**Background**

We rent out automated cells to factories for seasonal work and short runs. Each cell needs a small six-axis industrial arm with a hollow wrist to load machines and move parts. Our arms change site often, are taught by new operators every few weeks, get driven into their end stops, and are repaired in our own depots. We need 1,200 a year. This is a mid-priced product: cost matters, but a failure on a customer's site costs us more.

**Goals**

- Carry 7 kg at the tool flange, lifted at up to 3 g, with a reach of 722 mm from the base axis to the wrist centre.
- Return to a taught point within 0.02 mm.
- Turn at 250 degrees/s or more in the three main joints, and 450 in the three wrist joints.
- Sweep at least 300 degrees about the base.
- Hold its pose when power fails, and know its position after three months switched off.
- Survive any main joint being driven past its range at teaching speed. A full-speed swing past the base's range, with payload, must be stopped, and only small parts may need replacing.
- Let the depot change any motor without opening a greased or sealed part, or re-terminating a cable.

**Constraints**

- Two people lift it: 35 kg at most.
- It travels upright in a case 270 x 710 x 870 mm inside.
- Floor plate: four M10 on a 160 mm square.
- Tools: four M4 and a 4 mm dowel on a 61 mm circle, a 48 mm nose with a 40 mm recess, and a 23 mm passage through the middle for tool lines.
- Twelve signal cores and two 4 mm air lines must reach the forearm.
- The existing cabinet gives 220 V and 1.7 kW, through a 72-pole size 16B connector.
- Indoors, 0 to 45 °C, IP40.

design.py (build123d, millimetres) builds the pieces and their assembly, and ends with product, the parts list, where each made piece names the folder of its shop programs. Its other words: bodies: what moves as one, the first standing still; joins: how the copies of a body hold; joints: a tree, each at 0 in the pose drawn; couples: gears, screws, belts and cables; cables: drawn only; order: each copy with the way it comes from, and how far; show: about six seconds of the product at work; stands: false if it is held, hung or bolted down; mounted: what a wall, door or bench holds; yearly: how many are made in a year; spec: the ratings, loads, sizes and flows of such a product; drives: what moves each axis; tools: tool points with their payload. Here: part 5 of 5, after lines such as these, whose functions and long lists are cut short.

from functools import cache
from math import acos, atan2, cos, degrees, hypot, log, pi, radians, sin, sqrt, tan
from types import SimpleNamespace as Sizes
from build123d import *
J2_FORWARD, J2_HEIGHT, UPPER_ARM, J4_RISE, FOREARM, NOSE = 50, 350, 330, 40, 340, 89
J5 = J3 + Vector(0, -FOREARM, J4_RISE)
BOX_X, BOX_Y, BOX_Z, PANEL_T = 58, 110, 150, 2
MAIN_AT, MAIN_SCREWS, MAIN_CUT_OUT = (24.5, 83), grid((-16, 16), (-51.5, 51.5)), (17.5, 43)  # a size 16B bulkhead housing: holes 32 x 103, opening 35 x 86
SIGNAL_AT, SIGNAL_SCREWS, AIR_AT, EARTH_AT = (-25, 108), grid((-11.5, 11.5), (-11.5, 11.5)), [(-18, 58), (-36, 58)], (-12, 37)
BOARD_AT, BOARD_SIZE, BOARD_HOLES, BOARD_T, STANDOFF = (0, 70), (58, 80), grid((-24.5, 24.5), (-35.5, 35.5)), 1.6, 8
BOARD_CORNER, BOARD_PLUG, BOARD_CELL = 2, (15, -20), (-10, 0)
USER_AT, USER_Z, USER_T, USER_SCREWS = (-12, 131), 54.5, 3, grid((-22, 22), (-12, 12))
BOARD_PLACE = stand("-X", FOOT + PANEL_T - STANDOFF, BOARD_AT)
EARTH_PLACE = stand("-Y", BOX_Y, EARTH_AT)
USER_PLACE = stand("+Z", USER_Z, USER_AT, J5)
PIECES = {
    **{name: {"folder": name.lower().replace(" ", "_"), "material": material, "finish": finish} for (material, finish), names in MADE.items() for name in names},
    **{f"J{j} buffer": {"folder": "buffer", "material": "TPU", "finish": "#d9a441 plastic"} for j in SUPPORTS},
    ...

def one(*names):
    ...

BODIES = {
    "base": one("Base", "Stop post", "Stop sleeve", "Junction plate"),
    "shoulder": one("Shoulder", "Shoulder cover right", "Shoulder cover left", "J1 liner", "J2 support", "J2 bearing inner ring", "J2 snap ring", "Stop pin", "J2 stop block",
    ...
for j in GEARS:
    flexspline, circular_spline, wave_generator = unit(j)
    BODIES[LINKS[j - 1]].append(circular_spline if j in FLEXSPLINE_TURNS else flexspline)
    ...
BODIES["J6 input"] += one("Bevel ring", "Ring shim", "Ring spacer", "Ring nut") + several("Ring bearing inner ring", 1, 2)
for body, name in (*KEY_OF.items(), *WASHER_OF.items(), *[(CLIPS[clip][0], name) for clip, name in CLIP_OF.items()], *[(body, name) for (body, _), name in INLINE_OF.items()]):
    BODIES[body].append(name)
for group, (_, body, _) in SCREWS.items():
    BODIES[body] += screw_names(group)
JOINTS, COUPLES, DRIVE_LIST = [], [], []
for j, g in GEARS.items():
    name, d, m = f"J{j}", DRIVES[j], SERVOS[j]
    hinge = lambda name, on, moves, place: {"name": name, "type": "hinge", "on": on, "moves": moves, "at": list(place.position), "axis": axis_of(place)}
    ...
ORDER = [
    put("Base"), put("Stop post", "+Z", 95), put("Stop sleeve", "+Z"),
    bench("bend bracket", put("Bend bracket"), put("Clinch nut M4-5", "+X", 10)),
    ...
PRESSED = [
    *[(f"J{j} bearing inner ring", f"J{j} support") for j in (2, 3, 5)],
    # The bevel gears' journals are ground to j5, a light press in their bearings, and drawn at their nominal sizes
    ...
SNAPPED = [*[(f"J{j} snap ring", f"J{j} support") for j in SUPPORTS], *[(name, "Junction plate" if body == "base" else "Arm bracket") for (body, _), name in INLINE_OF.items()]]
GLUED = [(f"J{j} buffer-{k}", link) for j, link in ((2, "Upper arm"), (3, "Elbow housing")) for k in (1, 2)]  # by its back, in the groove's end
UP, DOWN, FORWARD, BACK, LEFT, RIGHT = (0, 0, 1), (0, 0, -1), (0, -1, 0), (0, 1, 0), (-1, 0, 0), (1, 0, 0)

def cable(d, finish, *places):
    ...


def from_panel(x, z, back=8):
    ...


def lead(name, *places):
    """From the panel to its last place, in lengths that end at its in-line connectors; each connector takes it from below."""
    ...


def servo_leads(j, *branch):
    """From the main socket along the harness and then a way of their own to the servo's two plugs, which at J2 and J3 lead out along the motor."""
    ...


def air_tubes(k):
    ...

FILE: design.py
# Supply, all from the cabinet through the main socket; the cabinet's two-channel stop removes torque and drops the brakes.
#   motors   220 V three-phase from one drive an axis. Rated current, and the limit set in the drive (RATINGS):
#            J1 2.8 and 9.8 A, J2 4.2 and 5.3 A, J3 2.8 and 3.1 A, on 0.5 mm2; J4 1.1 and 2.7 A, J5 1.1 and 2.4 A, J6 1.1 and 3 A, on 0.3 mm2
#   brakes   24 V from each drive's brake output: J1 to J3 0.31 A, J4 to J6 0.25 A, on 0.2 mm2. A power lead has three phases, earth and the brake's pair
#   encoders 5 V, 0.1 A each and a serial pair to its drive; with the cabinet off, 3.6 V and 0.1 mA each from the battery board, joined in behind the main socket.
#            An encoder lead has these three pairs of 0.14 mm2 in a screen
#   An axis takes 11 of the main socket's 72 contacts: six for power and brake, four for the encoder, one for its screen.
#   Each drive trips on over-current and on its motor's thermal model; the battery board has its own fuse.
#   The earth lead runs from the main socket to its own stud on the panel; each casting that holds a motor is earthed through that motor's earth core and its plate.
#   user     12 cores of 0.14 mm2 for 30 V, 0.5 A from the signal socket to the user socket, and two 4 mm tubes for 0.59 MPa from the unions to two of the ports,
#            whose plugs come out for the tool's fittings; the other five ports are for optional valves and stay plugged
#   The in-line connectors carry all cores of their leads; those for 220 V are keyed differently from the others. While they are parted the encoders beyond them lose their count.
# Each servo plug is keyed, latches without a tool and grips its lead; its latch is not drawn
CABLES = [
    *servo_leads(1, ((44, 70, 60), (0.5, -1, 0.2)), ((56, 22, 52), (0, -1, -0.6)), ((54, -30, 19), (0, -1, -0.2))),
    *servo_leads(2, ((-97, -35, 297), BACK), ((-95, 0, 264), (0.1, 0.7, -1)), ((-74, 36, 245), (1, 0.55, -0.05))),
    *servo_leads(3, ((-91, -76, 545), (0, 0.25, -1)), ((-79, -51, 502), (1, 0.25, -0.5)), ((-50, -54, 501), (1, -0.3, 0.15))),
    *servo_leads(4, ((-42, -52, 760), BACK), ((-45, -27, 732), (0, 0.45, -1)), ((-42, -1, 688), (0.1, 0.4, -1))),
    *servo_leads(5, ((-22, -208, 748), (-0.2, -1, 0.25)), ((-36, -266, 757), (-0.3, -1, 0))),
    *servo_leads(6, ((22, -184, 712), (0.9, -0.8, 0))),
    *lead("signal", from_panel(*SIGNAL_AT, 6), ("forearm", (-8, -208, 743.5), (-0.1, -1, 0.1)), ("forearm", (-12, -241, 744.5), FORWARD),
          ("forearm", (USER_PLACE * Pos(0, 0, USER_T - 8)).position, UP)),
    *air_tubes(0), *air_tubes(1),
    # The battery lead lies in a service loop beside the J1 motor, so that the hatch comes off with its board still plugged in
    cable(4, "red rubber", ("base", (BOARD_PLACE * Pos(*BOARD_PLUG, BOARD_T + 6)).position, LEFT), ("base", (66, -6, 86), (0, -1, -0.3)), ("base", (66, -36, 76), FORWARD),
          ("base", (55, -52, 87), (-1, 0, 1)), ("base", (44, -36, 98), BACK), ("base", (MAIN_AT[0] + 12.5, BOX_Y - 8, MAIN_AT[1] + 33), BACK)),
    cable(2.5, "green rubber", from_panel(MAIN_AT[0], MAIN_AT[1] - 35), ("base", (8, 87, 48), LEFT), ("base", (-40, 97, 47), (-0.1, 0.6, -1)),
          ("base", (EARTH_PLACE * Pos(-15, 0, 1.8)).position, RIGHT)),
]

product = {
    "name": "Six-axis industrial arm with hollow wrist, 7 kg, 722 mm",
    "yearly": 1200,
    "pieces": PIECES,
    "bodies": BODIES,
    "joins": [[*one(*pair), kind] for kind, pairs in (("press", PRESSED), ("snap", SNAPPED), ("glue", GLUED), ("tie", [("Cable tie", "J4 liner")])) for pair in pairs],
    "joints": JOINTS,
    "couples": COUPLES,
    "drives": DRIVE_LIST,
    "tools": [{"on": "Tool flange-1", "at": list(J5 + Vector(0, -NOSE, 0)), "payload_kg": 7}],
    "cables": CABLES,
    "order": ORDER,
    "show": [
        {"move": {"J1": -60, "J2": 20, "J3": -5, "J5": 75}, "seconds": 1.1},
        {"move": {"J2": 48, "J3": 0, "J5": 42, "J6": 90}, "seconds": 0.8},
        {"move": {"J2": -15, "J3": -35, "J5": 100}, "seconds": 0.9},
        {"move": {"J1": 115, "J4": 100, "J5": -45, "J6": -280}, "seconds": 1.4},
        {"move": {"J2": 50, "J3": -8, "J4": 0, "J5": 48, "J6": -90}, "seconds": 1.0},
        {"move": {"J1": 0, "J2": 0, "J3": 0, "J5": 0, "J6": 0}, "seconds": 1.2},
    ],
    "stands": False,
    "mounted": ["Base-1"],
    "spec": {"grams": 31000, "size": [245, 637, 788], "ip": 40, "volts": 220, "watts": 1700,
             "loads": [{"on": "Tool flange-1", "newtons": 210, "way": [0, 0, -1]}]},  # the payload at 3 g
}
